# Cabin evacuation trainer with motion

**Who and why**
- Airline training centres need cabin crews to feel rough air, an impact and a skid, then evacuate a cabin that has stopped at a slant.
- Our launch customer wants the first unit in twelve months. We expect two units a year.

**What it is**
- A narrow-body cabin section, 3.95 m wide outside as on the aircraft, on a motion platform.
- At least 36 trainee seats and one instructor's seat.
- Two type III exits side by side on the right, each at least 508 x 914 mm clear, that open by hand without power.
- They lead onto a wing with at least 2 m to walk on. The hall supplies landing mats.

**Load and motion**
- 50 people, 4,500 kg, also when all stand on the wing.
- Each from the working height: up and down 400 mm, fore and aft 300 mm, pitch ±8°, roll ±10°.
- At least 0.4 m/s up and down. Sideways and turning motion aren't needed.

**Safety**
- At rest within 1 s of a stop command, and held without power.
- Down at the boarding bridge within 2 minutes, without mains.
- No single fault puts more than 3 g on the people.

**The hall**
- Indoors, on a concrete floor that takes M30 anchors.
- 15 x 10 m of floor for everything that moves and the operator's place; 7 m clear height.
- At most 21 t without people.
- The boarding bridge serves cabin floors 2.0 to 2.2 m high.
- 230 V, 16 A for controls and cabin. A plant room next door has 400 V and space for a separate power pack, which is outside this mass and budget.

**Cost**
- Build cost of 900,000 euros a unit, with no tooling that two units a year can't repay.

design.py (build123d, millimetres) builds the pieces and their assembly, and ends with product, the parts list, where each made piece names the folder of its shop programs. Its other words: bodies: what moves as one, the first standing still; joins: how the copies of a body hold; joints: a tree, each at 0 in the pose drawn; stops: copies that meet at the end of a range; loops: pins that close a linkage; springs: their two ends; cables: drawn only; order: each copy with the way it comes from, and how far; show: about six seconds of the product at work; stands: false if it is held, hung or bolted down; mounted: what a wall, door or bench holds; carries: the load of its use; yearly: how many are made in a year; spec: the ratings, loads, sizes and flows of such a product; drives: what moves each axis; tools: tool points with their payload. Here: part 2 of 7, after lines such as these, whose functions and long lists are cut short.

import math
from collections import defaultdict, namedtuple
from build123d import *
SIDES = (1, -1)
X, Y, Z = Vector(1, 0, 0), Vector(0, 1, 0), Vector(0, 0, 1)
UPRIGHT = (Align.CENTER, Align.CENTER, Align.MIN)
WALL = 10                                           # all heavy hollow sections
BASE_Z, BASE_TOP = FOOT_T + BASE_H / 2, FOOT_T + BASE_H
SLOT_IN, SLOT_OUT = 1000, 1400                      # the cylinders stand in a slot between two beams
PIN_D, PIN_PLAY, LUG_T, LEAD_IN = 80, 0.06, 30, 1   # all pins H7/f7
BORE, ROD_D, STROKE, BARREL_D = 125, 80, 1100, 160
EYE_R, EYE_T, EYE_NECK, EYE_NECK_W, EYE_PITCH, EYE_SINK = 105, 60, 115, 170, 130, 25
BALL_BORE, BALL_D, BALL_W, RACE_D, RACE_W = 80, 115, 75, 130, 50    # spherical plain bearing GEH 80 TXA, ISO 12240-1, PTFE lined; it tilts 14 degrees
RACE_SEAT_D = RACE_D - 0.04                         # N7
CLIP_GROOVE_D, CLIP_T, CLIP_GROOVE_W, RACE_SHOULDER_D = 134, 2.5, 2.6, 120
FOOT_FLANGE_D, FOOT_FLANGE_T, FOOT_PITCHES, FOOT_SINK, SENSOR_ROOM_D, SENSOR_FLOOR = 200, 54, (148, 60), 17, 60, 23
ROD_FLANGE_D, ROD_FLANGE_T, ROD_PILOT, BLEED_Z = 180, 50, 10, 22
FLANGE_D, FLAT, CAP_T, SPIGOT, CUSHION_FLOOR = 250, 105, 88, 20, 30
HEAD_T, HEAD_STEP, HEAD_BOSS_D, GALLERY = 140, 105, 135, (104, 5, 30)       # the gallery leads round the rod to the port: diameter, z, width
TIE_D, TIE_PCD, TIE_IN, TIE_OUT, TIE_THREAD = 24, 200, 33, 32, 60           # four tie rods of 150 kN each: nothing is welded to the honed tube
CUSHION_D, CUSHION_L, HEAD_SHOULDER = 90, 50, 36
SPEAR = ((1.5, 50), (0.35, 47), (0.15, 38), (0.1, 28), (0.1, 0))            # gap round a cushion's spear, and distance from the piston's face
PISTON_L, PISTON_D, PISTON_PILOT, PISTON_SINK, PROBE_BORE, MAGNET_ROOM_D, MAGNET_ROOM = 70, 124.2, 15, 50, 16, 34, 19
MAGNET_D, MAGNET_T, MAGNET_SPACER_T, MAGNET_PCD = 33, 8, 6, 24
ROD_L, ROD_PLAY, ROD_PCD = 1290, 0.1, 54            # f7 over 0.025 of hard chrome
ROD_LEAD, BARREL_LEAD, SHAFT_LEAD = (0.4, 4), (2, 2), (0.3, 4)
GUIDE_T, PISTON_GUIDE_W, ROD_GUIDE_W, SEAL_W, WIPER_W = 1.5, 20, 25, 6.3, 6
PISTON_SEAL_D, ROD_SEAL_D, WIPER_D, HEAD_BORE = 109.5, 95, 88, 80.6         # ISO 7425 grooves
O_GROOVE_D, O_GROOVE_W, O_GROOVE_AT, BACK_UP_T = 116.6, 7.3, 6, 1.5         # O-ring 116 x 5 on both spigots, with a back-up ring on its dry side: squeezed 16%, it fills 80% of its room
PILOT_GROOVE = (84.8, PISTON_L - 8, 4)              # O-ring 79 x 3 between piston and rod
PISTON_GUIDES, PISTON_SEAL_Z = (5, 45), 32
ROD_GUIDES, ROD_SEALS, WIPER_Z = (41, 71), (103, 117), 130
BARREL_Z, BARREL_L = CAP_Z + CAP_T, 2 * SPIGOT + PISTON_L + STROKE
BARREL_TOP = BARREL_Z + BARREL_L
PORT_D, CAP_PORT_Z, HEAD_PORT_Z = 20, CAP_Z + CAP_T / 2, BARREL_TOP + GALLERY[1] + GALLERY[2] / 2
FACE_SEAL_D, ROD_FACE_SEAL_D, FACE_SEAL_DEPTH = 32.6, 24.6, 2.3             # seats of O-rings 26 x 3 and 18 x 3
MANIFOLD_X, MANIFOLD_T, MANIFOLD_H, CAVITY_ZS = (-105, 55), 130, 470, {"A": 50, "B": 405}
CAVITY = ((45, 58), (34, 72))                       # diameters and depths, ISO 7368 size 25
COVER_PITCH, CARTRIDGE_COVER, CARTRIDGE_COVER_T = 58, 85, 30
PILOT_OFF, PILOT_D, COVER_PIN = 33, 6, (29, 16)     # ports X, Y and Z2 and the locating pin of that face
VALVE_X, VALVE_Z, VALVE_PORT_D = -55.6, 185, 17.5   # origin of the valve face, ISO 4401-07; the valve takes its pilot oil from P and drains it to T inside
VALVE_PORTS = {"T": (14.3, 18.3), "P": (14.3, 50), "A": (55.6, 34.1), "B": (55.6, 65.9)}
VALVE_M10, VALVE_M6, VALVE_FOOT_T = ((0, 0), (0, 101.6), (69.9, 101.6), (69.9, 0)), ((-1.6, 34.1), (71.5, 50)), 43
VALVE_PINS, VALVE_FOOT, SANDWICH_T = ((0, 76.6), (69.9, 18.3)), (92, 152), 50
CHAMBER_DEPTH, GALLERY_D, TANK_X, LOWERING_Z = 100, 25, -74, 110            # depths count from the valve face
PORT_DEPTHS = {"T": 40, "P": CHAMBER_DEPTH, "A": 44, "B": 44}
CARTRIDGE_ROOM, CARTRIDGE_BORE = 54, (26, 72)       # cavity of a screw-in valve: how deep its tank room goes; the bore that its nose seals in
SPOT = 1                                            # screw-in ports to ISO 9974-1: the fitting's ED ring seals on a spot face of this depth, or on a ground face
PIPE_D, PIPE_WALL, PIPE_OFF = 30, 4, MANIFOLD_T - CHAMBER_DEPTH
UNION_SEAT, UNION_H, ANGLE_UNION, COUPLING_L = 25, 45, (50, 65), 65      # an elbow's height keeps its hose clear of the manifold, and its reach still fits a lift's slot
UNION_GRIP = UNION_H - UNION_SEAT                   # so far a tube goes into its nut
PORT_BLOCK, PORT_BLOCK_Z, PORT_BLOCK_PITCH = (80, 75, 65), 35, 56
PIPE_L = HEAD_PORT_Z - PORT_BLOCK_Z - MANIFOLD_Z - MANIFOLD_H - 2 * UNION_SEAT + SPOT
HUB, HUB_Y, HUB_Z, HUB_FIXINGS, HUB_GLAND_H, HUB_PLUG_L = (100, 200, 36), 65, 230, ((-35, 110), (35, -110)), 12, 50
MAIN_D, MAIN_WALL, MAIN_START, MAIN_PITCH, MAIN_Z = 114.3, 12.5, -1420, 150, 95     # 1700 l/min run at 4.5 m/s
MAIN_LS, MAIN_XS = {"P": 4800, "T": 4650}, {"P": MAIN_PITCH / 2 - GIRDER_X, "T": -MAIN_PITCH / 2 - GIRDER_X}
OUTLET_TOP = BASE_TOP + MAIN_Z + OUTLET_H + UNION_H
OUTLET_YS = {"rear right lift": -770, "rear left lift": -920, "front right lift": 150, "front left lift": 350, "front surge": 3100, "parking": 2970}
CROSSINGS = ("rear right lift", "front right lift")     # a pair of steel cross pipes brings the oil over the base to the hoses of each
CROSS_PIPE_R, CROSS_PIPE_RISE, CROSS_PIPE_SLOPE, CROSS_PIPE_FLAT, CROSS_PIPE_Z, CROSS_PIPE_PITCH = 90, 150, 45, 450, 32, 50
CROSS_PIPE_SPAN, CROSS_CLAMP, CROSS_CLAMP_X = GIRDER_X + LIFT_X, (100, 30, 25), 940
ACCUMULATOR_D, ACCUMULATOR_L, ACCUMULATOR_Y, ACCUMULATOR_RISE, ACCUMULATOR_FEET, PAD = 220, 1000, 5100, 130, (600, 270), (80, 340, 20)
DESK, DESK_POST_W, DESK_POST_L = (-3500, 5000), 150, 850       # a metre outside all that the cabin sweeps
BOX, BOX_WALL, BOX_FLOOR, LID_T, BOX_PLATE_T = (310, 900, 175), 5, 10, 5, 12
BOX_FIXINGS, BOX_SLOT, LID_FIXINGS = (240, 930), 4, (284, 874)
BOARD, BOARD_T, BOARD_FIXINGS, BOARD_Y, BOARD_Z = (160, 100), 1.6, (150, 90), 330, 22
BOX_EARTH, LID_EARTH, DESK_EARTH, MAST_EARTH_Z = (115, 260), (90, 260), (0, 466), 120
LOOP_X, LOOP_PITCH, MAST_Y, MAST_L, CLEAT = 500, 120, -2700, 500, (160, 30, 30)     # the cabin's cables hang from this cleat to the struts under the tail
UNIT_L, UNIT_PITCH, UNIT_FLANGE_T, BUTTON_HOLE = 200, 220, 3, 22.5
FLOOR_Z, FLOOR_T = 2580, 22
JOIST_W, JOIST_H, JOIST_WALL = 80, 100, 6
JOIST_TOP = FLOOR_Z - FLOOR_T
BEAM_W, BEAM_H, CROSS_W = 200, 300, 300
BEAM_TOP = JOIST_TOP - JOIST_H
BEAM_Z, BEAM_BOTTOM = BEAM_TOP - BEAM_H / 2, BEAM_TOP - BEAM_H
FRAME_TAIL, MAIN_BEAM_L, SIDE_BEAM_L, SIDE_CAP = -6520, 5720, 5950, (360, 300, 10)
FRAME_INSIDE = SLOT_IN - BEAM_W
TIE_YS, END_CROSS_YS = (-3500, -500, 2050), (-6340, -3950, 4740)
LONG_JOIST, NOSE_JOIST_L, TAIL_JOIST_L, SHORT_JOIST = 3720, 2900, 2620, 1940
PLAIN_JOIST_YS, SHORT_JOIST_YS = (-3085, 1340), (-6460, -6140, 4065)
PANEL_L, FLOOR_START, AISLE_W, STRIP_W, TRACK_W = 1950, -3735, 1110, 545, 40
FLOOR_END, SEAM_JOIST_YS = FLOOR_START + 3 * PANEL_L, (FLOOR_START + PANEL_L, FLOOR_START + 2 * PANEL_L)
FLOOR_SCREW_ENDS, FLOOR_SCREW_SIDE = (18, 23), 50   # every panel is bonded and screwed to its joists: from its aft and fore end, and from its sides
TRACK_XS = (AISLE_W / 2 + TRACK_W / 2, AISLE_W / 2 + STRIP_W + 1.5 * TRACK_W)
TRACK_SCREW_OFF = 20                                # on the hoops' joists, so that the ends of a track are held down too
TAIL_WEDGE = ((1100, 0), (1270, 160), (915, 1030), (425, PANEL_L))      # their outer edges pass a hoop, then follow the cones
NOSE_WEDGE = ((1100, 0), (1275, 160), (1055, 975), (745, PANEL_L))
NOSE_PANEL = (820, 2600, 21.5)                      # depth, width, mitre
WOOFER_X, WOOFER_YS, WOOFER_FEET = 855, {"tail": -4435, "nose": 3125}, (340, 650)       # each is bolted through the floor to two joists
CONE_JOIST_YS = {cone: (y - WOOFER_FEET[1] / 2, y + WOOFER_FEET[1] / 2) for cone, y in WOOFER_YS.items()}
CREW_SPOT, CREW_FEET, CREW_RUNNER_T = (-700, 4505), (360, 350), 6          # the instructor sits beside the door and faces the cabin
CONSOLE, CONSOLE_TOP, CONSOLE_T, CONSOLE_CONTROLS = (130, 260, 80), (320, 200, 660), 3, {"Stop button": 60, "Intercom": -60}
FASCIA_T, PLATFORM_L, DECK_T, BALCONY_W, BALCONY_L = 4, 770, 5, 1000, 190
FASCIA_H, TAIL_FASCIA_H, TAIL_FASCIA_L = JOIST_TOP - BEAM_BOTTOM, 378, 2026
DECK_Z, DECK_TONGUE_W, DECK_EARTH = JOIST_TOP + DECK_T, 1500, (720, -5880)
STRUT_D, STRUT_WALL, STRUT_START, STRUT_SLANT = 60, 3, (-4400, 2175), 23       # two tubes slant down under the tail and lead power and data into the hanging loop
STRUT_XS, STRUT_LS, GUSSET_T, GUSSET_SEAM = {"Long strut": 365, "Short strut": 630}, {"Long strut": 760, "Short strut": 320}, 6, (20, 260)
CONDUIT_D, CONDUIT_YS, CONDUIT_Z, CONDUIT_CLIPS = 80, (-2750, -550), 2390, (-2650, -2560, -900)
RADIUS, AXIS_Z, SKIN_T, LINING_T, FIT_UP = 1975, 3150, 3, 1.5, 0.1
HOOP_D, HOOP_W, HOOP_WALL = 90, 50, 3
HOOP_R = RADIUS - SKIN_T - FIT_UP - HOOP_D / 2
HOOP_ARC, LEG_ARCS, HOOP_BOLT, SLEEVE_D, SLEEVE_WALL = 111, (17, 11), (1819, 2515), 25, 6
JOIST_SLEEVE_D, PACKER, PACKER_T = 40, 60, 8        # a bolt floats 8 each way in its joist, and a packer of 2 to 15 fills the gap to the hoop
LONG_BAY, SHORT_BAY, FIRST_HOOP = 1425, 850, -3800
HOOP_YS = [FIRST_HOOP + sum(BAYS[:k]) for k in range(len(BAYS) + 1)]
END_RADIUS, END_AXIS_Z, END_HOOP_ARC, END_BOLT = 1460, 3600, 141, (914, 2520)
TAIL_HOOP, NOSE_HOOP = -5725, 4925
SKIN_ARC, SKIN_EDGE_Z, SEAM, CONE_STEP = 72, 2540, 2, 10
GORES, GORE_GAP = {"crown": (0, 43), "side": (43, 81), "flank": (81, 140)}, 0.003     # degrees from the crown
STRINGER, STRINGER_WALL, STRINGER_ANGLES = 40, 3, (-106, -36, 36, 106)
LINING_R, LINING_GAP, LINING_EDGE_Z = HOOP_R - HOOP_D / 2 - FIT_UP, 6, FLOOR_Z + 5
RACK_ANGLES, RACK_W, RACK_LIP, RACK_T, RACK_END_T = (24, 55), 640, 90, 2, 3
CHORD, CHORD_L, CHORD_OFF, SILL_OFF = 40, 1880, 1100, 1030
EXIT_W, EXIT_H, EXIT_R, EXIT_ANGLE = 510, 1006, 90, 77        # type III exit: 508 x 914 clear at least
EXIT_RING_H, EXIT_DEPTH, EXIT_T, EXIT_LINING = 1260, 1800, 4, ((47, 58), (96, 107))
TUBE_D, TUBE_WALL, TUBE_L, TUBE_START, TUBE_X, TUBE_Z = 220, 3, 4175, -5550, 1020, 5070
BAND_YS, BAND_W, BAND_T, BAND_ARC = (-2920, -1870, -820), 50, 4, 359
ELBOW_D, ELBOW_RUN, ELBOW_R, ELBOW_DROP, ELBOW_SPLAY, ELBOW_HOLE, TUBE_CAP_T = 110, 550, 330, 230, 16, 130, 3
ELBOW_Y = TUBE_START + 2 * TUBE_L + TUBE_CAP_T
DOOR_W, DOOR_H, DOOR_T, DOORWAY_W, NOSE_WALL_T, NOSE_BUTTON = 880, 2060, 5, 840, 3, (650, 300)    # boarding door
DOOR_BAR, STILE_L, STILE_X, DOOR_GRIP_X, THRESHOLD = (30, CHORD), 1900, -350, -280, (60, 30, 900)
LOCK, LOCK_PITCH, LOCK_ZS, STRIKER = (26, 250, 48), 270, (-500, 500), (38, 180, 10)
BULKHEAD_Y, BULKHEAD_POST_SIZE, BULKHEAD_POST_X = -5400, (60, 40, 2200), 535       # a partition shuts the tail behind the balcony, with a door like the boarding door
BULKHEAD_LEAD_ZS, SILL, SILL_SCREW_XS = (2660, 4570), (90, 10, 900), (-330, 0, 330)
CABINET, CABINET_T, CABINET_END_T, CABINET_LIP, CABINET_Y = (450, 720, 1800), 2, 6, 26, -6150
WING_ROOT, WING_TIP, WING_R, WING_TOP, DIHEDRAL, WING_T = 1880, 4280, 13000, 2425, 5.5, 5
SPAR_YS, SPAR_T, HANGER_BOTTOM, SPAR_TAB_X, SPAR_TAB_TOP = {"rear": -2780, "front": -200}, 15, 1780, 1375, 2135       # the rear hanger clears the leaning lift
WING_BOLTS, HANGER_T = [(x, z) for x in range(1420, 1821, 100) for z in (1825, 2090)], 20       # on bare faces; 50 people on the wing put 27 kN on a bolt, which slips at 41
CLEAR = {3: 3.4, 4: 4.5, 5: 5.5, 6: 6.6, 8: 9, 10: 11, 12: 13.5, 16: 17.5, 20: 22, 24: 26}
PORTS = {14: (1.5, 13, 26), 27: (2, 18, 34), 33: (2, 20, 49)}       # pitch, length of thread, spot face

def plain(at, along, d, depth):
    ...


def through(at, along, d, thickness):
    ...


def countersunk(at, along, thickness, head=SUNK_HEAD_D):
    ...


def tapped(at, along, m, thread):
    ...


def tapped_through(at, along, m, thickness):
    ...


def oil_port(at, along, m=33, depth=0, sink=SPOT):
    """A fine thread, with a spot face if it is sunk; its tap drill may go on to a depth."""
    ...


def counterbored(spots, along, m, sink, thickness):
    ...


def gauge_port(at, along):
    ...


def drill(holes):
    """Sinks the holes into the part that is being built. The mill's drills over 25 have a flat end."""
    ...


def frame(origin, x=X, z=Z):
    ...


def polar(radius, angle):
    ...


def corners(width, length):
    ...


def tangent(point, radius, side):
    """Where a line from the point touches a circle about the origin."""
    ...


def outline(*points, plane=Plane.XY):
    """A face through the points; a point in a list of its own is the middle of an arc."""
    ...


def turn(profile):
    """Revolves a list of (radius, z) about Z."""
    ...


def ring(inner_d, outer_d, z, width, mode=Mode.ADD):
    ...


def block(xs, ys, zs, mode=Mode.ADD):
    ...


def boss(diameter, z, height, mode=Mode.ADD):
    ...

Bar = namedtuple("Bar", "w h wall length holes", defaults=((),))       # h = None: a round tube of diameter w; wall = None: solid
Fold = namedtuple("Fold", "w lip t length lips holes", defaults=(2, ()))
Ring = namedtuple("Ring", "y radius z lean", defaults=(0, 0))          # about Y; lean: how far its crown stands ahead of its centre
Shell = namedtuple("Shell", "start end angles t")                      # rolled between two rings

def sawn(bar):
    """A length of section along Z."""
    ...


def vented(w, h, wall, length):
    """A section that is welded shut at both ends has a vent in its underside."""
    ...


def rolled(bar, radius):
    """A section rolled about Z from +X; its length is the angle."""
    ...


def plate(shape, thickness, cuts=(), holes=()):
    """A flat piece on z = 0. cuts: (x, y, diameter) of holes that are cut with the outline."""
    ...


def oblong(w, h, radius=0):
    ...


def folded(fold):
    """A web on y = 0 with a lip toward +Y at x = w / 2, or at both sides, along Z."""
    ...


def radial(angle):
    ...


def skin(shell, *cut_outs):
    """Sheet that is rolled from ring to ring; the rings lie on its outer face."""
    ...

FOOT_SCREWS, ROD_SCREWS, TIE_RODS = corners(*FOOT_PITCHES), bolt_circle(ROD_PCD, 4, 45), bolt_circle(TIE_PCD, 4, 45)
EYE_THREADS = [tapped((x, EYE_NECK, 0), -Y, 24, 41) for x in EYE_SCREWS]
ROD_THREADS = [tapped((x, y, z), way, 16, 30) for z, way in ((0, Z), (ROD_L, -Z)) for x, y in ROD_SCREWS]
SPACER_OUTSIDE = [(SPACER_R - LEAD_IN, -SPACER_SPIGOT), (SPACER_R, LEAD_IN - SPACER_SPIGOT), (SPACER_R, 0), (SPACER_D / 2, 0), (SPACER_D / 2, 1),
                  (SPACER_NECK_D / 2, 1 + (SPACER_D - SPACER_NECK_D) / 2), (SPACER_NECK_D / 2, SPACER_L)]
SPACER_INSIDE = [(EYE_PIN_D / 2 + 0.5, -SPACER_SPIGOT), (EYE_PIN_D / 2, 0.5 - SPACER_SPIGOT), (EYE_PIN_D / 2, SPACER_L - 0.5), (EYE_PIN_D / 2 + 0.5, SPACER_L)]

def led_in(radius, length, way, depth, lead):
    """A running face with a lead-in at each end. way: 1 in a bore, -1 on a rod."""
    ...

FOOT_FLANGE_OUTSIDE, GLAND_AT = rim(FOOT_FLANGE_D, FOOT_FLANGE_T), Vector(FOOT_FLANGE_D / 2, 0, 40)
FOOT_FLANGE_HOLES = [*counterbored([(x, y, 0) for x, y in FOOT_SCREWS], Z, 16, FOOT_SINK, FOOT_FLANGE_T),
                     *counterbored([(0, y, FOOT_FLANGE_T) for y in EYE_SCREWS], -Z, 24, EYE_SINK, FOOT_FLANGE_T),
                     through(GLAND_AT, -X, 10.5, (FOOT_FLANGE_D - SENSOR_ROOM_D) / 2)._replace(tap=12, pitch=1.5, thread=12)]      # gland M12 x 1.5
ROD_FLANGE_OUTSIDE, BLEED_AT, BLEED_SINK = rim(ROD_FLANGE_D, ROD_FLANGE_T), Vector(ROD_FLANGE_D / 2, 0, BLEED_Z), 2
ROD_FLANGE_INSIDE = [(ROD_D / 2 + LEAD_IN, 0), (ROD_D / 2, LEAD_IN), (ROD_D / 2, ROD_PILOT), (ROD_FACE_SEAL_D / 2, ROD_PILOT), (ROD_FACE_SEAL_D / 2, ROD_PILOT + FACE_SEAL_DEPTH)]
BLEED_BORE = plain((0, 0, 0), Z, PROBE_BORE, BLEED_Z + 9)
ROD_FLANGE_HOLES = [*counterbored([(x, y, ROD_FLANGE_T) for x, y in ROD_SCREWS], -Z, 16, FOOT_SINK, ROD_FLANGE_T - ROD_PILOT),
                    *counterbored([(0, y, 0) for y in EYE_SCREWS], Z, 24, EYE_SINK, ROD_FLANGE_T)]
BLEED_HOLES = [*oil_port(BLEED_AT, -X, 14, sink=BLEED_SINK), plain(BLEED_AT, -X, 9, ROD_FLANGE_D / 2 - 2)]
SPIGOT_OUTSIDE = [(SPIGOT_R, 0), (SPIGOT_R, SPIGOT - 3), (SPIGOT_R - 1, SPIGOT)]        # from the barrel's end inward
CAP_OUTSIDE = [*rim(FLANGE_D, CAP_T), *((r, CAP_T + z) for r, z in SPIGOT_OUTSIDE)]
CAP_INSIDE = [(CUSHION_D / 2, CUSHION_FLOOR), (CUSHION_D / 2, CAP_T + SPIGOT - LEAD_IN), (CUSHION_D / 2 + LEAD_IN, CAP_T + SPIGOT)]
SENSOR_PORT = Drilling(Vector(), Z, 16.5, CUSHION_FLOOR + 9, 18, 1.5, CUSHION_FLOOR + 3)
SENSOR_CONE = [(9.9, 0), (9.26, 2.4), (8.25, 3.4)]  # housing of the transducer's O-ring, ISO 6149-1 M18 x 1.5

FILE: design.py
CAP_HOLES = [*(tapped((x, y, 0), Z, 16, 36) for x, y in FOOT_SCREWS), *(tapped((x, y, CAP_T), -Z, TIE_D, TIE_IN + 3) for x, y in TIE_RODS),
             through((0, -FLAT, CAP_T / 2), Y, PORT_D, FLAT - CUSHION_D / 2 + 2),
             *(tapped((x, -FLAT, CAP_T / 2 + z), Y, 12, 24) for x, z in corners(COVER_PITCH, COVER_PITCH))]
BARREL, BARREL_INSIDE = Bar(BARREL_D, None, (BARREL_D - BORE) / 2, BARREL_L), led_in(BORE / 2, BARREL_L, 1, *BARREL_LEAD)
ROD_OUTSIDE = led_in((ROD_D - ROD_PLAY) / 2, ROD_L, -1, *ROD_LEAD)
TIE_L = TIE_IN + BARREL_L + HEAD_STEP + TIE_OUT
HEAD_OUTSIDE = [*((r, -z) for r, z in SPIGOT_OUTSIDE[::-1]), (FLANGE_D / 2, 0), (FLANGE_D / 2, HEAD_STEP - 2), (FLANGE_D / 2 - 2, HEAD_STEP),
                (HEAD_BOSS_D / 2, HEAD_STEP), (HEAD_BOSS_D / 2, HEAD_T - 2), (HEAD_BOSS_D / 2 - 2, HEAD_T)]
HEAD_INSIDE = [(CUSHION_D / 2 + LEAD_IN, -SPIGOT), (CUSHION_D / 2, LEAD_IN - SPIGOT), (CUSHION_D / 2, HEAD_SHOULDER), (HEAD_BORE / 2, HEAD_SHOULDER),
               (HEAD_BORE / 2, HEAD_T - 1), (HEAD_BORE / 2 + 1, HEAD_T)]
GUIDE_GROOVES = [(ROD_D + 2 * GUIDE_T, z, ROD_GUIDE_W) for z in ROD_GUIDES]
SEAL_GROOVES = [*((ROD_SEAL_D, z, SEAL_W) for z in ROD_SEALS), (WIPER_D, WIPER_Z, WIPER_W)]
HEAD_HOLES = [*(through((x, y, HEAD_STEP), -Z, CLEAR[TIE_D], HEAD_STEP) for x, y in TIE_RODS), plain((0, -FLAT, HEAD_PORT_Z - BARREL_TOP), Y, PORT_D, FLAT - CUSHION_D / 2 + 2),
              *(tapped((side * PORT_BLOCK_PITCH / 2, -FLAT, HEAD_PORT_Z - BARREL_TOP), Y, 10, 18) for side in SIDES)]
MAGNET_Z, ROD_Z = MAGNET_ROOM - CUSHION_L, PISTON_L - PISTON_PILOT
PISTON_OUTSIDE = [*((CUSHION_D / 2 - gap, -z) for gap, z in SPEAR), (PISTON_D / 2 - 1, 0), (PISTON_D / 2, 1), (PISTON_D / 2, PISTON_L - 1), (PISTON_D / 2 - 1, PISTON_L),
                  *((CUSHION_D / 2 - gap, PISTON_L + z) for gap, z in SPEAR[::-1])]
PISTON_INSIDE = [(ROD_D / 2 + LEAD_IN, PISTON_L + CUSHION_L), (ROD_D / 2, PISTON_L + CUSHION_L - LEAD_IN), (ROD_D / 2, ROD_Z)]
PISTON_GROOVES = [*((BORE - 2 * GUIDE_T, z, PISTON_GUIDE_W) for z in PISTON_GUIDES), (PISTON_SEAL_D, PISTON_SEAL_Z, SEAL_W)]
PISTON_SCREW_HOLES = counterbored([(x, y, -CUSHION_L) for x, y in ROD_SCREWS], Z, 16, PISTON_SINK, CUSHION_L + ROD_Z)
MAGNET_HOLES = [tapped((side * MAGNET_PCD / 2, 0, MAGNET_Z), Z, 4, 9) for side in SIDES]
TRANSFER_PIPE = Bar(PIPE_D, None, PIPE_WALL, PIPE_L)


def eye_outline():
    half = EYE_NECK_W / 2
    return outline((half, EYE_NECK), (-half, EYE_NECK), tangent((-half, EYE_NECK), EYE_R, 1), [(0, -EYE_R)], tangent((half, EYE_NECK), EYE_R, -1))


def make_eye():
    with BuildPart() as piece:
        extrude(eye_outline(), EYE_T / 2, both=True)
        boss(RACE_SHOULDER_D, -EYE_T / 2, EYE_T, Mode.SUBTRACT)
        boss(RACE_SEAT_D, -RACE_W / 2, EYE_T, Mode.SUBTRACT)
        boss(CLIP_GROOVE_D, RACE_W / 2, CLIP_GROOVE_W, Mode.SUBTRACT)
        drill(EYE_THREADS)
    return piece.part


def make_spacer():
    """Its spigot sits in the ball; the race swings over its neck."""
    with BuildPart() as piece:
        turn(SPACER_OUTSIDE + SPACER_INSIDE[::-1])
    return piece.part


def make_foot_flange():
    """Carries the lower eye and shelters the transducer's head."""
    with BuildPart() as piece:
        turn([(0, 0), *FOOT_FLANGE_OUTSIDE, (0, FOOT_FLANGE_T)])
        boss(SENSOR_ROOM_D, SENSOR_FLOOR, FOOT_FLANGE_T, Mode.SUBTRACT)
        drill(FOOT_FLANGE_HOLES)
    return piece.part


def make_rod_flange():
    """Carries the upper eye and seals the hollow rod; the air that rises in it leaves by the bleed valve."""
    with BuildPart() as piece:
        turn([*ROD_FLANGE_OUTSIDE, (0, ROD_FLANGE_T), (0, ROD_FLANGE_INSIDE[-1][1]), *ROD_FLANGE_INSIDE[::-1]])
        drill([BLEED_BORE, *ROD_FLANGE_HOLES, *BLEED_HOLES])
    return piece.part


def port_flat(height):
    block((-FLANGE_D, FLANGE_D), (-FLANGE_D, -FLAT), (0, height), Mode.SUBTRACT)


def make_cap():
    with BuildPart() as piece:
        turn([(0, SENSOR_CONE[-1][1]), *SENSOR_CONE[::-1], *CAP_OUTSIDE, *CAP_INSIDE[::-1], (0, CUSHION_FLOOR)])
        ring(O_GROOVE_D, BORE + 2, CAP_T + O_GROOVE_AT, O_GROOVE_W, Mode.SUBTRACT)
        port_flat(CAP_T)
        drill([SENSOR_PORT, *CAP_HOLES])
    return piece.part


def make_barrel():
    with BuildPart() as piece:
        turn([*BARREL_INSIDE, (BARREL_D / 2, BARREL_L), (BARREL_D / 2, 0)])
    return piece.part


def make_tie_rod():
    with BuildPart() as piece:
        boss(TIE_D, 0, TIE_L)
    return piece.part


def make_head():
    with BuildPart() as piece:
        turn(HEAD_OUTSIDE + HEAD_INSIDE[::-1])
        ring(O_GROOVE_D, BORE + 2, -O_GROOVE_AT - O_GROOVE_W, O_GROOVE_W, Mode.SUBTRACT)
        for d, z, width in (GALLERY, *GUIDE_GROOVES, *SEAL_GROOVES):
            boss(d, z, width, Mode.SUBTRACT)
        port_flat(HEAD_STEP)
        drill(HEAD_HOLES)
    return piece.part


def make_piston():
    """A tapered spear on each face enters cap or head, and throttles the oil that is left in front of the piston."""
    with BuildPart() as piece:
        turn([(PROBE_BORE / 2, -CUSHION_L), *PISTON_OUTSIDE, *PISTON_INSIDE, (PROBE_BORE / 2, ROD_Z)])
        for d, z, width in PISTON_GROOVES:
            ring(d, BORE + 2, z, width, Mode.SUBTRACT)
        boss(*PILOT_GROOVE, Mode.SUBTRACT)
        boss(MAGNET_ROOM_D, -CUSHION_L, MAGNET_ROOM, Mode.SUBTRACT)
        drill(PISTON_SCREW_HOLES + MAGNET_HOLES)
    return piece.part


def make_rod():
    """Hollow bar: the transducer's probe runs inside it."""
    with BuildPart() as piece:
        turn([(PROBE_BORE / 2, 0), *ROD_OUTSIDE, (PROBE_BORE / 2, ROD_L)])
        drill(ROD_THREADS)
    return piece.part


def in_manifold(x, z, depth=0):
    return Vector(x, depth - MANIFOLD_T, z)


def valve_point(spot, depth=0):
    return in_manifold(VALVE_X + spot[0], VALVE_Z + spot[1], depth)


GALLERIES = {name: valve_point(spot, PORT_DEPTHS[name]) for name, spot in VALVE_PORTS.items()}
HOSE_PORTS = {name: Vector(MANIFOLD_X[0], GALLERIES[name].Y, GALLERIES[name].Z) for name in "PT"}
PIPE_AT = in_manifold(0, MANIFOLD_H, CHAMBER_DEPTH)
GAUGE_PORTS = [in_manifold(MANIFOLD_X[1], z, CHAMBER_DEPTH) for z in CAVITY_ZS.values()]
HUB_AT = Vector(MANIFOLD_X[1], -HUB_Y, HUB_Z)
HUB_SCREWS = [HUB_AT + Vector(0, y, z) for y, z in HUB_FIXINGS]
RELIEFS, LOWERING_AT = [in_manifold(TANK_X, z) for z in CAVITY_ZS.values()], in_manifold(TANK_X, LOWERING_Z)
Plugged = namedtuple("Plugged", "at along m d depth sink", defaults=(SPOT,))       # a drilling whose mouth takes a plug
PLUGGED = [Plugged(in_manifold(0, 0, PORT_DEPTHS["A"]), Z, 27, GALLERY_D, GALLERIES["A"].Z + 8, 0),                     # port A to its safety valve
           Plugged(in_manifold(0, MANIFOLD_H, PORT_DEPTHS["B"]), -Z, 27, GALLERY_D, MANIFOLD_H - GALLERIES["B"].Z + 8, 0),   # port B to its safety valve
           *(Plugged(in_manifold(TANK_X, z, PORT_DEPTHS["T"]), way, 27, GALLERY_D, MANIFOLD_H / 2 + 10, 0) for z, way in ((0, Z), (MANIFOLD_H, -Z))),     # tank gallery
           Plugged(in_manifold(TANK_X, 0, CHAMBER_DEPTH), Z, 14, 12.5, LOWERING_Z + 5, 0)]                              # cap side to the lowering valve
for level in CAVITY_ZS.values():
    PLUGGED += [Plugged(in_manifold(MANIFOLD_X[0], level, CHAMBER_DEPTH), X, 27, PORT_D + 2, 4 - MANIFOLD_X[0]),        # the cylinder's side to its relief valve
                Plugged(in_manifold(MANIFOLD_X[0], level, PORT_DEPTHS["T"]), X, 14, 8, 5 - PILOT_OFF - MANIFOLD_X[0]),  # Y to the tank gallery
                Plugged(in_manifold(PILOT_OFF, level, MANIFOLD_T), -Y, 14, 8, 76, 6)]                                   # X to the cylinder's side


def plugged_holes(way):
    if way.d == way.m - PORTS[way.m][0]:
        return oil_port(way.at, way.along, way.m, way.depth, way.sink)
    return [*oil_port(way.at, way.along, way.m, sink=way.sink), plain(way.at, way.along, way.d, way.depth)]


def safety_valve_holes(z):
    """X and Z2 bring the pressures of both sides to the cover's shuttle valve; Y drains its pilot valve."""
    pilots = ((PILOT_OFF, z, 59), (-PILOT_OFF, z, PORT_DEPTHS["T"] + 7), (0, z + PILOT_OFF, PORT_DEPTHS["A"] - 4))
    return [*(plain(in_manifold(x, at), Y, PILOT_D, depth) for x, at, depth in pilots), plain(in_manifold(COVER_PIN[0], z + COVER_PIN[1]), Y, 5, 9)]


MANIFOLD_BORES = [*(plain(in_manifold(0, z), Y, *step) for z in CAVITY_ZS.values() for step in CAVITY), *(plain(at, Y, *CARTRIDGE_BORE) for at in (*RELIEFS, LOWERING_AT))]
MANIFOLD_HOLES = [*(plain(valve_point(spot), Y, VALVE_PORT_D, PORT_DEPTHS[name] + 7) for name, spot in VALVE_PORTS.items()),
                  *(tapped(valve_point(spot), Y, 10, 20) for spot in VALVE_M10), *(tapped(valve_point(spot), Y, 6, 20) for spot in VALVE_M6),
                  *(plain(valve_point(spot), Y, 4, 9) for spot in VALVE_PINS),
                  through(in_manifold(0, CAVITY_ZS["A"]), Y, PORT_D, MANIFOLD_T),
                  *(through(in_manifold(x, CAVITY_ZS["A"] + z), Y, CLEAR[12], MANIFOLD_T) for x, z in corners(COVER_PITCH, COVER_PITCH)),
                  *(tapped(in_manifold(x, CAVITY_ZS["B"] + z), Y, 12, 24) for x, z in corners(COVER_PITCH, COVER_PITCH)),
                  *(hole for z in CAVITY_ZS.values() for hole in safety_valve_holes(z)),
                  *(plain(at, Y, PORT_D, CHAMBER_DEPTH + 14) for at in (in_manifold(0, CAVITY_ZS["B"]), *RELIEFS, LOWERING_AT)),
                  *(hole for at in (*RELIEFS, LOWERING_AT) for hole in oil_port(at, Y, depth=CARTRIDGE_ROOM)),
                  *(hole for at in HOSE_PORTS.values() for hole in (*oil_port(at, X), plain(at, X, PORT_D, GALLERIES["P"].X - at.X + 7))),
                  *oil_port(PIPE_AT, -Z, depth=34, sink=0), plain(PIPE_AT, -Z, PORT_D, MANIFOLD_H - CAVITY_ZS["B"] + 7),
                  *(hole for at in GAUGE_PORTS for hole in (plain(at, -X, PILOT_D, MANIFOLD_X[1] - 4), gauge_port(at, -X))),
                  *(tapped(at, -X, 5, 10) for at in HUB_SCREWS),
                  *(hole for way in PLUGGED for hole in plugged_holes(way))]
BLOCK_PORT = Vector(0, -PIPE_OFF, -PORT_BLOCK_Z)
PORT_BLOCK_HOLES = [plain((0, 0, 0), -Y, PORT_D, PIPE_OFF + 12), plain(BLOCK_PORT, Z, PORT_D, PORT_BLOCK_Z + 8), *oil_port(BLOCK_PORT, Z, depth=30),
                    *(through((side * PORT_BLOCK_PITCH / 2, 0, 0), -Y, CLEAR[10], PORT_BLOCK[1]) for side in SIDES)]


def make_manifold():
    """P and T feed the valve. A passes one safety valve to the cap, B the other to the pipe and the head.
    Behind each, a relief valve leads to the tank gallery and draws oil back from it; the lowering valve lets the cap side down into it."""
    with BuildPart() as piece:
        block(MANIFOLD_X, (-MANIFOLD_T, 0), (0, MANIFOLD_H))
        drill(MANIFOLD_BORES)
        with Locations(Plane((0, 0, CAVITY_ZS["A"]), z_dir=-Y)):
            Cylinder(FACE_SEAL_D / 2, FACE_SEAL_DEPTH, align=UPRIGHT, mode=Mode.SUBTRACT)
        drill(MANIFOLD_HOLES)
    return piece.part


def make_port_block():
    w, t, h = PORT_BLOCK
    with BuildPart() as piece:
        block((-w / 2, w / 2), (-t, 0), (-PORT_BLOCK_Z, h - PORT_BLOCK_Z))
        drill([plain((0, 0, 0), -Y, FACE_SEAL_D, FACE_SEAL_DEPTH), *PORT_BLOCK_HOLES])
    return piece.part


def make_transfer_pipe():
    return sawn(TRANSFER_PIPE)


def make_magnet_spacer():
    with BuildSketch() as shape:
        Circle(MAGNET_D / 2)
    return plate(shape.sketch, MAGNET_SPACER_T, [(0, 0, PROBE_BORE)], MAGNET_SPACER_HOLES)


MAGNET_SPACER_HOLES = [through((side * MAGNET_PCD / 2, 0, MAGNET_SPACER_T), -Z, CLEAR[4], MAGNET_SPACER_T) for side in SIDES]

# ================================================================ oil mains and operator's desk
# Of two cross pipes, that of T lies nearer to its lift, under the lower arch
OUTLETS = {line: {name: y + math.copysign(CROSS_PIPE_PITCH / 2, y) * side * (name in CROSSINGS) for name, y in OUTLET_YS.items()} for line, side in zip("TP", SIDES)}
MAINS = {line: Bar(MAIN_D, None, MAIN_WALL, length, [through((0, MAIN_D / 2, y - MAIN_START), -Y, GALLERY_D, MAIN_WALL + 3) for y in OUTLETS[line].values()])
         for line, length in MAIN_LS.items()}
BOX_PLATE_HOLES = [tapped_through((x, y, BOX_PLATE_T), -Z, m, BOX_PLATE_T) for m, spots in ((6, corners(*BOX_FIXINGS)), (5, [DESK_EARTH])) for x, y in spots]
MAST_EARTH = tapped((0, CLEAT[1] / 2, MAST_EARTH_Z), -Y, 5, 12)
CABLE_MAST = Bar(40, CLEAT[1], None, MAST_L, [MAST_EARTH])
DESK_POST = vented(DESK_POST_W, DESK_POST_W, 6, DESK_POST_L)
PAD_HOLES = [tapped_through((0, side * ACCUMULATOR_FEET[1] / 2, PAD[2]), -Z, 12, PAD[2]) for side in SIDES]


def make_main_pipe():
    return sawn(MAINS["P"])


def make_return_pipe():
    return sawn(MAINS["T"])


def cross_pipe_corners():
    """Up and across from its seat in a main's union: over the base, down onto the right girder, and up again over the slot."""
    low, landing = BASE_TOP + CROSS_PIPE_Z - OUTLET_TOP + UNION_GRIP, CROSS_PIPE_SPAN - CROSS_PIPE_FLAT
    ramp = (CROSS_PIPE_RISE - low) / math.tan(math.radians(CROSS_PIPE_SLOPE))
    return [(0, 0), (CROSS_PIPE_RISE, 0), (CROSS_PIPE_RISE, landing - ramp), (low, landing), (low, CROSS_PIPE_SPAN), (2 * UNION_GRIP - COUPLING_L, CROSS_PIPE_SPAN)]


def make_cross_pipe():
    return bent_tube(PIPE_D, PIPE_WALL, cross_pipe_corners(), CROSS_PIPE_R)


def make_accumulator_pad():
    return plate(oblong(*PAD[:2]), PAD[2], holes=PAD_HOLES)


def make_desk_post():
    return sawn(DESK_POST)


def make_box_plate():
    return plate(oblong(BOX_FIXINGS[0] + 30, BOX_FIXINGS[1] + 30, 10), BOX_PLATE_T, holes=BOX_PLATE_HOLES)


def make_cable_mast():
    return sawn(CABLE_MAST)


def make_stop_board():
    return plate(oblong(*BOARD), BOARD_T, [(x, y, 3.2) for x, y in corners(*BOARD_FIXINGS)])


# ================================================================ floor frame
MAIN_BEAM = Bar(BEAM_W, BEAM_H, WALL, MAIN_BEAM_L)
SIDE_BEAM = vented(BEAM_W, BEAM_H, WALL, SIDE_BEAM_L)
CROSS_BEAM = vented(CROSS_W, BEAM_H, WALL, 2 * FRAME_INSIDE)
TIE_BEAM = vented(BEAM_W, BEAM_H, WALL, SLOT_OUT - SLOT_IN)
JOIST_Z = JOIST_TOP - JOIST_H / 2
TAIL_FASCIA_FROM = Vector(SLOT_IN + FASCIA_T, FRAME_TAIL + PLATFORM_L, BEAM_BOTTOM)

TAIL_FASCIA_FLARE = math.atan2(FASCIA_T, TAIL_FASCIA_L) + math.acos((FIRST_HOOP - HOOP_W / 2 - FIT_UP - TAIL_FASCIA_FROM.Y) / math.hypot(FASCIA_T, TAIL_FASCIA_L))
BALCONY_FASCIA = Fold(BALCONY_W, BALCONY_L, FASCIA_T, FASCIA_H)
CONDUIT = Bar(CONDUIT_D, None, 3, CONDUIT_YS[1] - CONDUIT_YS[0])
CONDUIT_OFF = 60
CABINET_X = SLOT_IN - CABINET[0] / 2
DECK_TAIL = FRAME_TAIL - FASCIA_T


def hoop_bolt_holes(length, bolt):
    return [through((-JOIST_W / 2, bolt[1] - JOIST_Z, length / 2 + side * bolt[0]), X, JOIST_SLEEVE_D, JOIST_W) for side in SIDES]


def joist_holes(length, xs, off=0, m=6):
    """Tapped in its top, on both sides of the middle."""
    return [tapped_through((off, JOIST_H / 2, length / 2 + side * x), -Y, m, JOIST_WALL) for x in xs for side in SIDES]


def inward(y):
    """A hoop's joist lies on this side of it: ahead of the first hoop and the tail's, behind the others."""
    return 1 if y <= FIRST_HOOP else -1


def hoop_joist_y(y):
    return y + inward(y) * ((HOOP_W + JOIST_W) / 2 + PACKER_T)


TRACK_SCREW_YS = sorted([*PLAIN_JOIST_YS, *SEAM_JOIST_YS, *(hoop_joist_y(y) + inward(y) * TRACK_SCREW_OFF for y in HOOP_YS)])
STRIP_XS, AISLE_SCREW_X, STRIP_SCREW_X = [x + (TRACK_W + STRIP_W) / 2 for x in TRACK_XS], AISLE_W / 2 - FLOOR_SCREW_SIDE, STRIP_W / 2 - FLOOR_SCREW_SIDE
FLOOR_SCREW_XS = [AISLE_SCREW_X, *(x + side * STRIP_SCREW_X for x in STRIP_XS for side in SIDES)]
WOOFER_SCREW_XS = [WOOFER_X + side * WOOFER_FEET[0] / 2 for side in SIDES]
HOOP_JOIST = Bar(JOIST_W, JOIST_H, JOIST_WALL, LONG_JOIST, hoop_bolt_holes(LONG_JOIST, HOOP_BOLT) + joist_holes(LONG_JOIST, TRACK_XS, TRACK_SCREW_OFF))
OUTER_HOOP_JOIST = HOOP_JOIST._replace(holes=HOOP_JOIST.holes + joist_holes(LONG_JOIST, FLOOR_SCREW_XS, FLOOR_START + FLOOR_SCREW_ENDS[0] - hoop_joist_y(FIRST_HOOP)))
TRACK_JOIST = HOOP_JOIST._replace(holes=joist_holes(LONG_JOIST, TRACK_XS))
SEAM_JOIST = TRACK_JOIST._replace(holes=[*TRACK_JOIST.holes, *joist_holes(LONG_JOIST, FLOOR_SCREW_XS, -FLOOR_SCREW_ENDS[0]), *joist_holes(LONG_JOIST, FLOOR_SCREW_XS, FLOOR_SCREW_ENDS[1])])
NOSE_JOIST, TAIL_JOIST = (Bar(JOIST_W, JOIST_H, JOIST_WALL, length, joist_holes(length, [AISLE_SCREW_X]) + joist_holes(length, WOOFER_SCREW_XS, m=8)) for length in (NOSE_JOIST_L, TAIL_JOIST_L))
DECK_JOIST = Bar(JOIST_W, JOIST_H, JOIST_WALL, SHORT_JOIST)
END_JOIST = DECK_JOIST._replace(holes=hoop_bolt_holes(SHORT_JOIST, END_BOLT))
CREW_SCREWS = [(CREW_SPOT[0] + x, CREW_SPOT[1] + y) for x, y in corners(*CREW_FEET)]
CREW_JOIST_YS = sorted({y for _, y in CREW_SCREWS})
NOSE_PANEL_SCREWS = [(-CREW_SPOT[0], y) for y in CREW_JOIST_YS]
CREW_JOIST = DECK_JOIST._replace(holes=[tapped_through((0, JOIST_H / 2, SHORT_JOIST / 2 - x), -Y, m, JOIST_WALL) for m, spots in ((8, CREW_SCREWS), (6, NOSE_PANEL_SCREWS)) for x, _ in spots[::2]])
HOOP_LEG, SHORT_HOOP_LEG = (Bar(HOOP_D, HOOP_W, HOOP_WALL, arc) for arc in LEG_ARCS)
STRUTS = {name: Bar(STRUT_D, None, STRUT_WALL, length) for name, length in STRUT_LS.items()}
STRUT_WAY = Vector(0, *polar(1, -STRUT_SLANT))
STRUT_FRAMES = {name: frame((x, *STRUT_START), -X, STRUT_WAY) for name, x in STRUT_XS.items()}
JOIST_SLEEVE, HOOP_SLEEVE = Bar(JOIST_SLEEVE_D, None, SLEEVE_WALL, JOIST_W), Bar(SLEEVE_D, None, SLEEVE_WALL, HOOP_W)      # they keep a bolt from crushing the hollow section


def make_main_beam():
    return sawn(MAIN_BEAM)


def make_side_beam():
    return sawn(SIDE_BEAM)


def make_cross_beam():
    return sawn(CROSS_BEAM)


def make_tie_beam():
    return sawn(TIE_BEAM)


def make_side_cap():
    w, h, t = SIDE_CAP
    return plate(outline((0, -h / 2), (w - 110, -h / 2), (w, h / 2), (0, h / 2)), t)


def make_hoop_joist():
    return sawn(HOOP_JOIST)


def make_outer_hoop_joist():
    return sawn(OUTER_HOOP_JOIST)


def make_seam_joist():
    return sawn(SEAM_JOIST)


def make_track_joist():
    return sawn(TRACK_JOIST)


def make_nose_joist():
    return sawn(NOSE_JOIST)


def make_tail_joist():
    return sawn(TAIL_JOIST)


def make_deck_joist():
    return sawn(DECK_JOIST)


def make_end_joist():
    return sawn(END_JOIST)


def make_crew_joist():
    return sawn(CREW_JOIST)


def make_joist_sleeve():
    return sawn(JOIST_SLEEVE)


def make_hoop_sleeve():
    return sawn(HOOP_SLEEVE)


def make_hoop_packer():
    return plate(oblong(PACKER, PACKER, 5), PACKER_T, [(0, 0, CLEAR[12])])


def make_hoop_leg():
    """Carries the line of the first hoop on below the floor."""
    return rolled(HOOP_LEG, HOOP_R)


def make_short_hoop_leg():
    """On the side without a wing it ends with the fascia that it holds."""
    return rolled(SHORT_HOOP_LEG, HOOP_R)


def make_long_strut():
    return sawn(STRUTS["Long strut"])


def make_short_strut():
    return sawn(STRUTS["Short strut"])


def make_strut_gusset():
    """From the aft face of a cross beam down to the back of a strut, in the plane (y, z)."""
    face, back = END_CROSS_YS[1] - CROSS_W / 2, Vector(*STRUT_START) + Vector(*polar(STRUT_D / 2, 90 - STRUT_SLANT))
    seam = [tuple(back + Vector(*polar(s, -STRUT_SLANT)))[:2] for s in GUSSET_SEAM]
    return plate(outline(*seam, (face, BEAM_BOTTOM + 2 * WALL), (face, BEAM_TOP - 4 * WALL)), GUSSET_T)


def make_wing_hanger():
    """It lies under main and side beam and fills the slot between them: the wing's moment goes into their upright walls as shear"""
    inner, beam, out, low, tongue = FRAME_INSIDE + 2 * WALL, SLOT_OUT + BEAM_W, WING_ROOT - 20, HANGER_BOTTOM, BEAM_TOP - 2 * WALL
    shape = outline((inner, BEAM_BOTTOM), (inner, BEAM_BOTTOM - 60), (SPAR_TAB_X, low), (out, low), (out, SPAR_TAB_TOP), (beam, BEAM_Z), (beam, BEAM_BOTTOM),
                    (SLOT_OUT, BEAM_BOTTOM), (SLOT_OUT, tongue), (SLOT_IN, tongue), (SLOT_IN, BEAM_BOTTOM))
    return plate(shape, HANGER_T, [(x, z, CLEAR[20]) for x, z in WING_BOLTS])


def make_end_fascia():
    return plate(oblong(2 * (SLOT_IN + FASCIA_T), FASCIA_H), FASCIA_T)


def make_side_fascia():
    return plate(oblong(PLATFORM_L, FASCIA_H), FASCIA_T)


def make_tail_fascia():
    return plate(oblong(TAIL_FASCIA_L, TAIL_FASCIA_H), FASCIA_T)


def make_balcony_fascia():
    return folded(BALCONY_FASCIA)


def make_deck():
    """Its tongue passes through the end hoop to the cabin's floor."""
    half, front, tongue = SLOT_IN + FASCIA_T, PLATFORM_L - 10, FLOOR_START - PANEL_L - 2 - DECK_TAIL
    right = [(BALCONY_W / 2, -BALCONY_L), (BALCONY_W / 2, 0), (half, 0), (half, front), (DECK_TONGUE_W / 2, front), (DECK_TONGUE_W / 2, tongue)]
    leads = [(side * CABINET_X, DECK_LEADS_Y - DECK_TAIL, 90) for side in SIDES]
    return plate(outline(*right, *((-x, y) for x, y in right[::-1])), DECK_T, leads, DECK_HOLES)


DECK_LEADS_Y = CABINET_Y + 170
DECK_HOLES = [tapped_through((DECK_EARTH[0], DECK_EARTH[1] - DECK_TAIL, DECK_T), -Z, 5, DECK_T)]


def make_conduit():
    return sawn(CONDUIT)


def make_conduit_clip():
    r = CONDUIT_D / 2 + 18
    return plate(outline((-CONDUIT_OFF, -r + 15), (0, -r), [(r, 0)], (0, r), (-CONDUIT_OFF, r - 15)), 8, [(0, 0, CONDUIT_D + 0.4)])


# ================================================================ floor
CONE_FLOORS = {"tail": (FLOOR_START, -1), "nose": (FLOOR_END, 1)}       # where each begins, and the way it runs
WOOFER_HOLES = {cone: [through((x - AISLE_W / 2, abs(y - start), FLOOR_T), -Z, CLEAR[8], FLOOR_T) for x in WOOFER_SCREW_XS for y in CONE_JOIST_YS[cone]]
                for cone, (start, _) in CONE_FLOORS.items()}
NOSE_PANEL_Y = FLOOR_END + PANEL_L
CREW_LEAD = (CREW_SPOT[0] - CONSOLE_TOP[0], CREW_SPOT[1] - CONSOLE_TOP[1] - CONSOLE_CONTROLS["Stop button"])
NOSE_PANEL_HOLES = [*(through((x, y - NOSE_PANEL_Y, FLOOR_T), -Z, CLEAR[8], FLOOR_T) for x, y in (*CREW_SCREWS, CREW_LEAD)),
                    *(countersunk((x, y - NOSE_PANEL_Y, FLOOR_T), -Z, FLOOR_T) for x, y in NOSE_PANEL_SCREWS)]


def panel_holes(x, ys=(FLOOR_SCREW_ENDS[0] - PANEL_L / 2, PANEL_L / 2 - FLOOR_SCREW_ENDS[1]), middle=0):
    return [countersunk((side * x, y - middle, FLOOR_T), -Z, FLOOR_T) for y in ys for side in SIDES]


TAIL_AISLE_Y, NOSE_AISLE_Y = FLOOR_START - PANEL_L / 2, FLOOR_END + PANEL_L / 2
SILL_PILOTS = [through((x, BULKHEAD_Y + SILL[0] / 2 - TAIL_AISLE_Y, FLOOR_T), -Z, 4.2, FLOOR_T) for x in SILL_SCREW_XS]
PANEL_HOLES = {"Aisle panel": panel_holes(AISLE_SCREW_X), "Floor strip": panel_holes(STRIP_SCREW_X), "Nose panel": NOSE_PANEL_HOLES,
               "Tail aisle panel": panel_holes(AISLE_SCREW_X, CONE_JOIST_YS["tail"], TAIL_AISLE_Y) + SILL_PILOTS,
               "Nose aisle panel": panel_holes(AISLE_SCREW_X, CONE_JOIST_YS["nose"], NOSE_AISLE_Y)}


def make_aisle_panel():
    return plate(oblong(AISLE_W, PANEL_L), FLOOR_T, holes=PANEL_HOLES["Aisle panel"])


def make_tail_aisle_panel():
    return plate(oblong(AISLE_W, PANEL_L), FLOOR_T, holes=PANEL_HOLES["Tail aisle panel"])


def make_nose_aisle_panel():
    return plate(oblong(AISLE_W, PANEL_L), FLOOR_T, holes=PANEL_HOLES["Nose aisle panel"])


def make_floor_strip():
    return plate(oblong(STRIP_W, PANEL_L), FLOOR_T, holes=PANEL_HOLES["Floor strip"])


def wedge_corners(edge):
    return [(0, 0), *edge, (0, PANEL_L)]


def make_tail_wedge():
    return plate(outline(*wedge_corners(TAIL_WEDGE)), FLOOR_T, holes=WOOFER_HOLES["tail"])


def make_nose_wedge():
    return plate(outline(*wedge_corners(NOSE_WEDGE)), FLOOR_T, holes=WOOFER_HOLES["nose"])


def make_nose_panel():
    depth, width, mitre = NOSE_PANEL
    narrow = width / 2 - depth * math.tan(math.radians(mitre))
    return plate(outline((-width / 2, 0), (width / 2, 0), (narrow, depth), (-narrow, depth)), FLOOR_T, holes=NOSE_PANEL_HOLES)


# ================================================================ fuselage; rings count from its axis
END_R, END_RISE = END_RADIUS - HOOP_D / 2, END_AXIS_Z - AXIS_Z
HOOP = Bar(HOOP_D, HOOP_W, HOOP_WALL, HOOP_ARC, [through((HOOP_BOLT[1] - AXIS_Z, HOOP_BOLT[0], HOOP_W / 2), -Z, SLEEVE_D, HOOP_W)])
END_HOOP = Bar(HOOP_D, HOOP_W, HOOP_WALL, END_HOOP_ARC, [through((END_BOLT[1] - END_AXIS_Z, END_BOLT[0], HOOP_W / 2), -Z, SLEEVE_D, HOOP_W)])
LONG_STRINGER = vented(STRINGER, STRINGER, STRINGER_WALL, LONG_BAY - HOOP_W)
SHORT_STRINGER = vented(STRINGER, STRINGER, STRINGER_WALL, SHORT_BAY - HOOP_W)
END_BAR = Bar(CHORD, CHORD, STRINGER_WALL, CHORD_L)
ROOF_TUBE = Bar(TUBE_D, None, TUBE_WALL, TUBE_L)
TUBE_BAND, BAND_R = Bar(BAND_T, BAND_W, None, BAND_ARC), (TUBE_D + BAND_T) / 2 + FIT_UP
LONG_RACK, SHORT_RACK = (Fold(RACK_W, RACK_LIP, RACK_T, bay - RACK_END_T) for bay in (LONG_BAY, SHORT_BAY))
TUBE_ANGLE, TUBE_REACH = math.degrees(math.atan2(TUBE_X, TUBE_Z - AXIS_Z)), math.hypot(TUBE_X, TUBE_Z - AXIS_Z)
CONE_R = RADIUS - SKIN_T - CONE_STEP


def cone_rings(hoop, end):
    """The wide ring stands off its hoop so far that the sheet's inner edge just meets it."""
    way, small = math.copysign(1, end - hoop), END_RADIUS - CONE_STEP
    side, crown = (SKIN_T * math.sin(math.atan((CONE_R - small - rise) / abs(end - hoop))) for rise in (0, END_RISE))
    return sorted([Ring(hoop + way * (HOOP_W / 2 + FIT_UP + side), CONE_R, 0, way * (crown - side)), Ring(end - way * HOOP_W / 2, small, END_RISE)])


def lining_rings(hoop, end):
    """A cone's lining runs from the inside of its hoop to the side of the end hoop."""
    way = math.copysign(1, end - hoop)
    return sorted([Ring(hoop + way * LINING_GAP / 2, LINING_R), Ring(end - way * (HOOP_W / 2 + FIT_UP), END_RADIUS - HOOP_D + CONE_STEP, END_RISE)])


CONE_HOOPS = {"tail": (HOOP_YS[0], TAIL_HOOP), "nose": (HOOP_YS[-1], NOSE_HOOP)}


def barrel_shell(bay, radius, arc, thickness, gap):
    half = arc / 2 - math.degrees(gap / 2 / radius)
    return Shell(Ring(gap / 2, radius), Ring(bay - gap / 2, radius), (-half, half), thickness)


def cone_shell(cone, gore, side, lining=False):
    first, last = sorted(side * a for a in GORES[gore])
    rings, gap, thickness = (lining_rings, math.degrees(LINING_GAP / LINING_R), LINING_T) if lining else (cone_rings, GORE_GAP, SKIN_T)
    return Shell(*rings(*CONE_HOOPS[cone]), (first + gap / 2, last - gap / 2), thickness)


LONG_SKIN, SHORT_SKIN = (barrel_shell(bay, RADIUS, SKIN_ARC, SKIN_T, SEAM) for bay in (LONG_BAY, SHORT_BAY))
LONG_LINING, SHORT_LINING = (barrel_shell(bay, LINING_R, SKIN_ARC - 1, LINING_T, LINING_GAP) for bay in (LONG_BAY, SHORT_BAY))
EXIT_LINING_SHELL = barrel_shell(SHORT_BAY, LINING_R, EXIT_LINING[0][1] - EXIT_LINING[0][0], LINING_T, LINING_GAP)


def make_hoop():
    """Half a hoop, from the crown to the floor."""
    return rolled(HOOP, HOOP_R)


def make_end_hoop():
    return rolled(END_HOOP, END_R)


def make_long_stringer():
    return sawn(LONG_STRINGER)


def make_short_stringer():
    return sawn(SHORT_STRINGER)


def make_long_skin():
    return skin(LONG_SKIN)


def make_short_skin():
    return skin(SHORT_SKIN)


def make_exit_skin():
    """The opening's ends point at the axis, as a square cut in the flat leaves them."""
    flare, low, high = math.tan(math.asin(EXIT_H / 2 / RADIUS)), RADIUS / 2, 2 * RADIUS
    with BuildPart() as opening:
        extrude(outline((-flare * low, low), (flare * low, low), (flare * high, high), (-flare * high, high), plane=Plane.XZ), EXIT_W / 2, both=True)
        fillet(opening.edges().group_by(Axis.Z)[1], EXIT_R)
    with BuildPart() as piece:
        add(skin(SHORT_SKIN))
        add(Pos(0, SHORT_BAY / 2) * Rot(0, EXIT_ANGLE - SKIN_ARC, 0) * opening.part, mode=Mode.SUBTRACT)
    return piece.part


def cone_skin(cone, gore, side, lining=False):
    """The flanks end level at the floor; a roof tube's elbow enters at a seam of the nose."""
    cut_outs = []
    if gore == "flank":
        cut_outs.append(Solid.make_box(4 * RADIUS, 8 * RADIUS, RADIUS, Plane((-2 * RADIUS, -4 * RADIUS, (LINING_EDGE_Z if lining else SKIN_EDGE_Z) - AXIS_Z - RADIUS))))
    elif cone == "nose":
        corner = (side * TUBE_X, ELBOW_Y + ELBOW_RUN + ELBOW_R, TUBE_Z - AXIS_Z)
        cut_outs.append(Solid.make_cylinder(ELBOW_HOLE / 2, 2 * ELBOW_R + ELBOW_DROP, Plane(corner, z_dir=-radial(-side * ELBOW_SPLAY))))
    return skin(cone_shell(cone, gore, side, lining), *cut_outs)


def make_tail_crown_right():
    return cone_skin("tail", "crown", 1)


def make_tail_crown_left():
    return cone_skin("tail", "crown", -1)


def make_tail_side_right():
    return cone_skin("tail", "side", 1)


def make_tail_side_left():
    return cone_skin("tail", "side", -1)


def make_tail_flank_right():
    return cone_skin("tail", "flank", 1)


def make_tail_flank_left():
    return cone_skin("tail", "flank", -1)


def make_nose_crown_right():
    return cone_skin("nose", "crown", 1)


def make_nose_crown_left():
    return cone_skin("nose", "crown", -1)


def make_nose_side_right():
    return cone_skin("nose", "side", 1)


def make_nose_side_left():
    return cone_skin("nose", "side", -1)


def make_nose_flank_right():
    return cone_skin("nose", "flank", 1)


def make_nose_flank_left():
    return cone_skin("nose", "flank", -1)


def make_tail_crown_lining_right():
    return cone_skin("tail", "crown", 1, lining=True)


def make_tail_crown_lining_left():
    return cone_skin("tail", "crown", -1, lining=True)


def make_tail_side_lining_right():
    return cone_skin("tail", "side", 1, lining=True)


def make_tail_side_lining_left():
    return cone_skin("tail", "side", -1, lining=True)


def make_tail_flank_lining_right():
    return cone_skin("tail", "flank", 1, lining=True)


def make_tail_flank_lining_left():
    return cone_skin("tail", "flank", -1, lining=True)


def make_nose_crown_lining_right():
    return cone_skin("nose", "crown", 1, lining=True)


def make_nose_crown_lining_left():
    return cone_skin("nose", "crown", -1, lining=True)


def make_nose_side_lining_right():
    return cone_skin("nose", "side", 1, lining=True)


def make_nose_side_lining_left():
    return cone_skin("nose", "side", -1, lining=True)


def make_nose_flank_lining_right():
    return cone_skin("nose", "flank", 1, lining=True)


def make_nose_flank_lining_left():
    return cone_skin("nose", "flank", -1, lining=True)


def make_long_lining():
    return skin(LONG_LINING)


def make_short_lining():
    return skin(SHORT_LINING)


def make_exit_lining():
    return skin(EXIT_LINING_SHELL)


def make_rack_end():
    top, middle, low = (polar(LINING_R, a)[::-1] for a in (RACK_ANGLES[0], sum(RACK_ANGLES) / 2, RACK_ANGLES[1]))
    return plate(outline(top, (top[0], low[1]), low, [middle]), RACK_END_T)


def make_long_rack():
    return folded(LONG_RACK)


def make_short_rack():
    return folded(SHORT_RACK)


def make_end_bar():
    return sawn(END_BAR)


def make_end_panel():
    """Closes the end hoop outside one of its bars."""
    r, x = END_R + 10, CHORD_OFF + CHORD / 2
    half = math.sqrt(r ** 2 - x ** 2)
    return plate(outline((x, -half), [(r, 0)], (x, half)), 2)


def nose_wall(cuts=()):
    r, inner, outer, low, high = END_RADIUS - 20, DOORWAY_W / 2, CHORD_OFF + CHORD / 2, -SILL_OFF - CHORD / 2, CHORD_OFF + CHORD / 2
    reach = [math.sqrt(r ** 2 - v ** 2) for v in (low, outer, high)]
    return plate(outline((inner, low), (reach[0], low), (outer, -reach[1]), (outer, reach[1]), (reach[2], high), (inner, high)), NOSE_WALL_T, cuts)


def make_hinge_wall():
    return nose_wall()


def make_button_nose_wall():
    return nose_wall([(*NOSE_BUTTON, BUTTON_HOLE)])


def make_door():
    return plate(oblong(DOOR_W, DOOR_H, 60), DOOR_T, holes=DOOR_HOLES)


def make_door_post():
    return sawn(DOOR_POST)


def make_door_stile():
    return sawn(DOOR_STILE)


def make_threshold():
    return sawn(THRESHOLD_BAR)


HANDLE_PITCH, POST_L = 160, CHORD_OFF + SILL_OFF - CHORD
STRIKER_X = 5 + (STRIKER[0] - DOORWAY_W) / 2
DOOR_HOLES = [through((x, z + side * HANDLE_PITCH / 2, DOOR_T), -Z, CLEAR[5], DOOR_T) for x, z in ((DOOR_GRIP_X, 0), *((STRIKER_X, z) for z in LOCK_ZS)) for side in SIDES]
DOOR_POST = Bar(*DOOR_BAR, None, POST_L, [tapped((DOOR_BAR[0] / 2, 0, POST_L / 2 + z + side * LOCK_PITCH / 2), -X, 5, 15) for z in LOCK_ZS for side in SIDES])
DOOR_STILE, THRESHOLD_BAR = Bar(*DOOR_BAR, None, STILE_L), Bar(*THRESHOLD[:2], None, THRESHOLD[2])

# ---------------------------------------------------------------- tail bulkhead
DOOR_HEAD, BULKHEAD_POST = END_BAR._replace(length=SILL[2]), Bar(*BULKHEAD_POST_SIZE[:2], STRINGER_WALL, BULKHEAD_POST_SIZE[2])
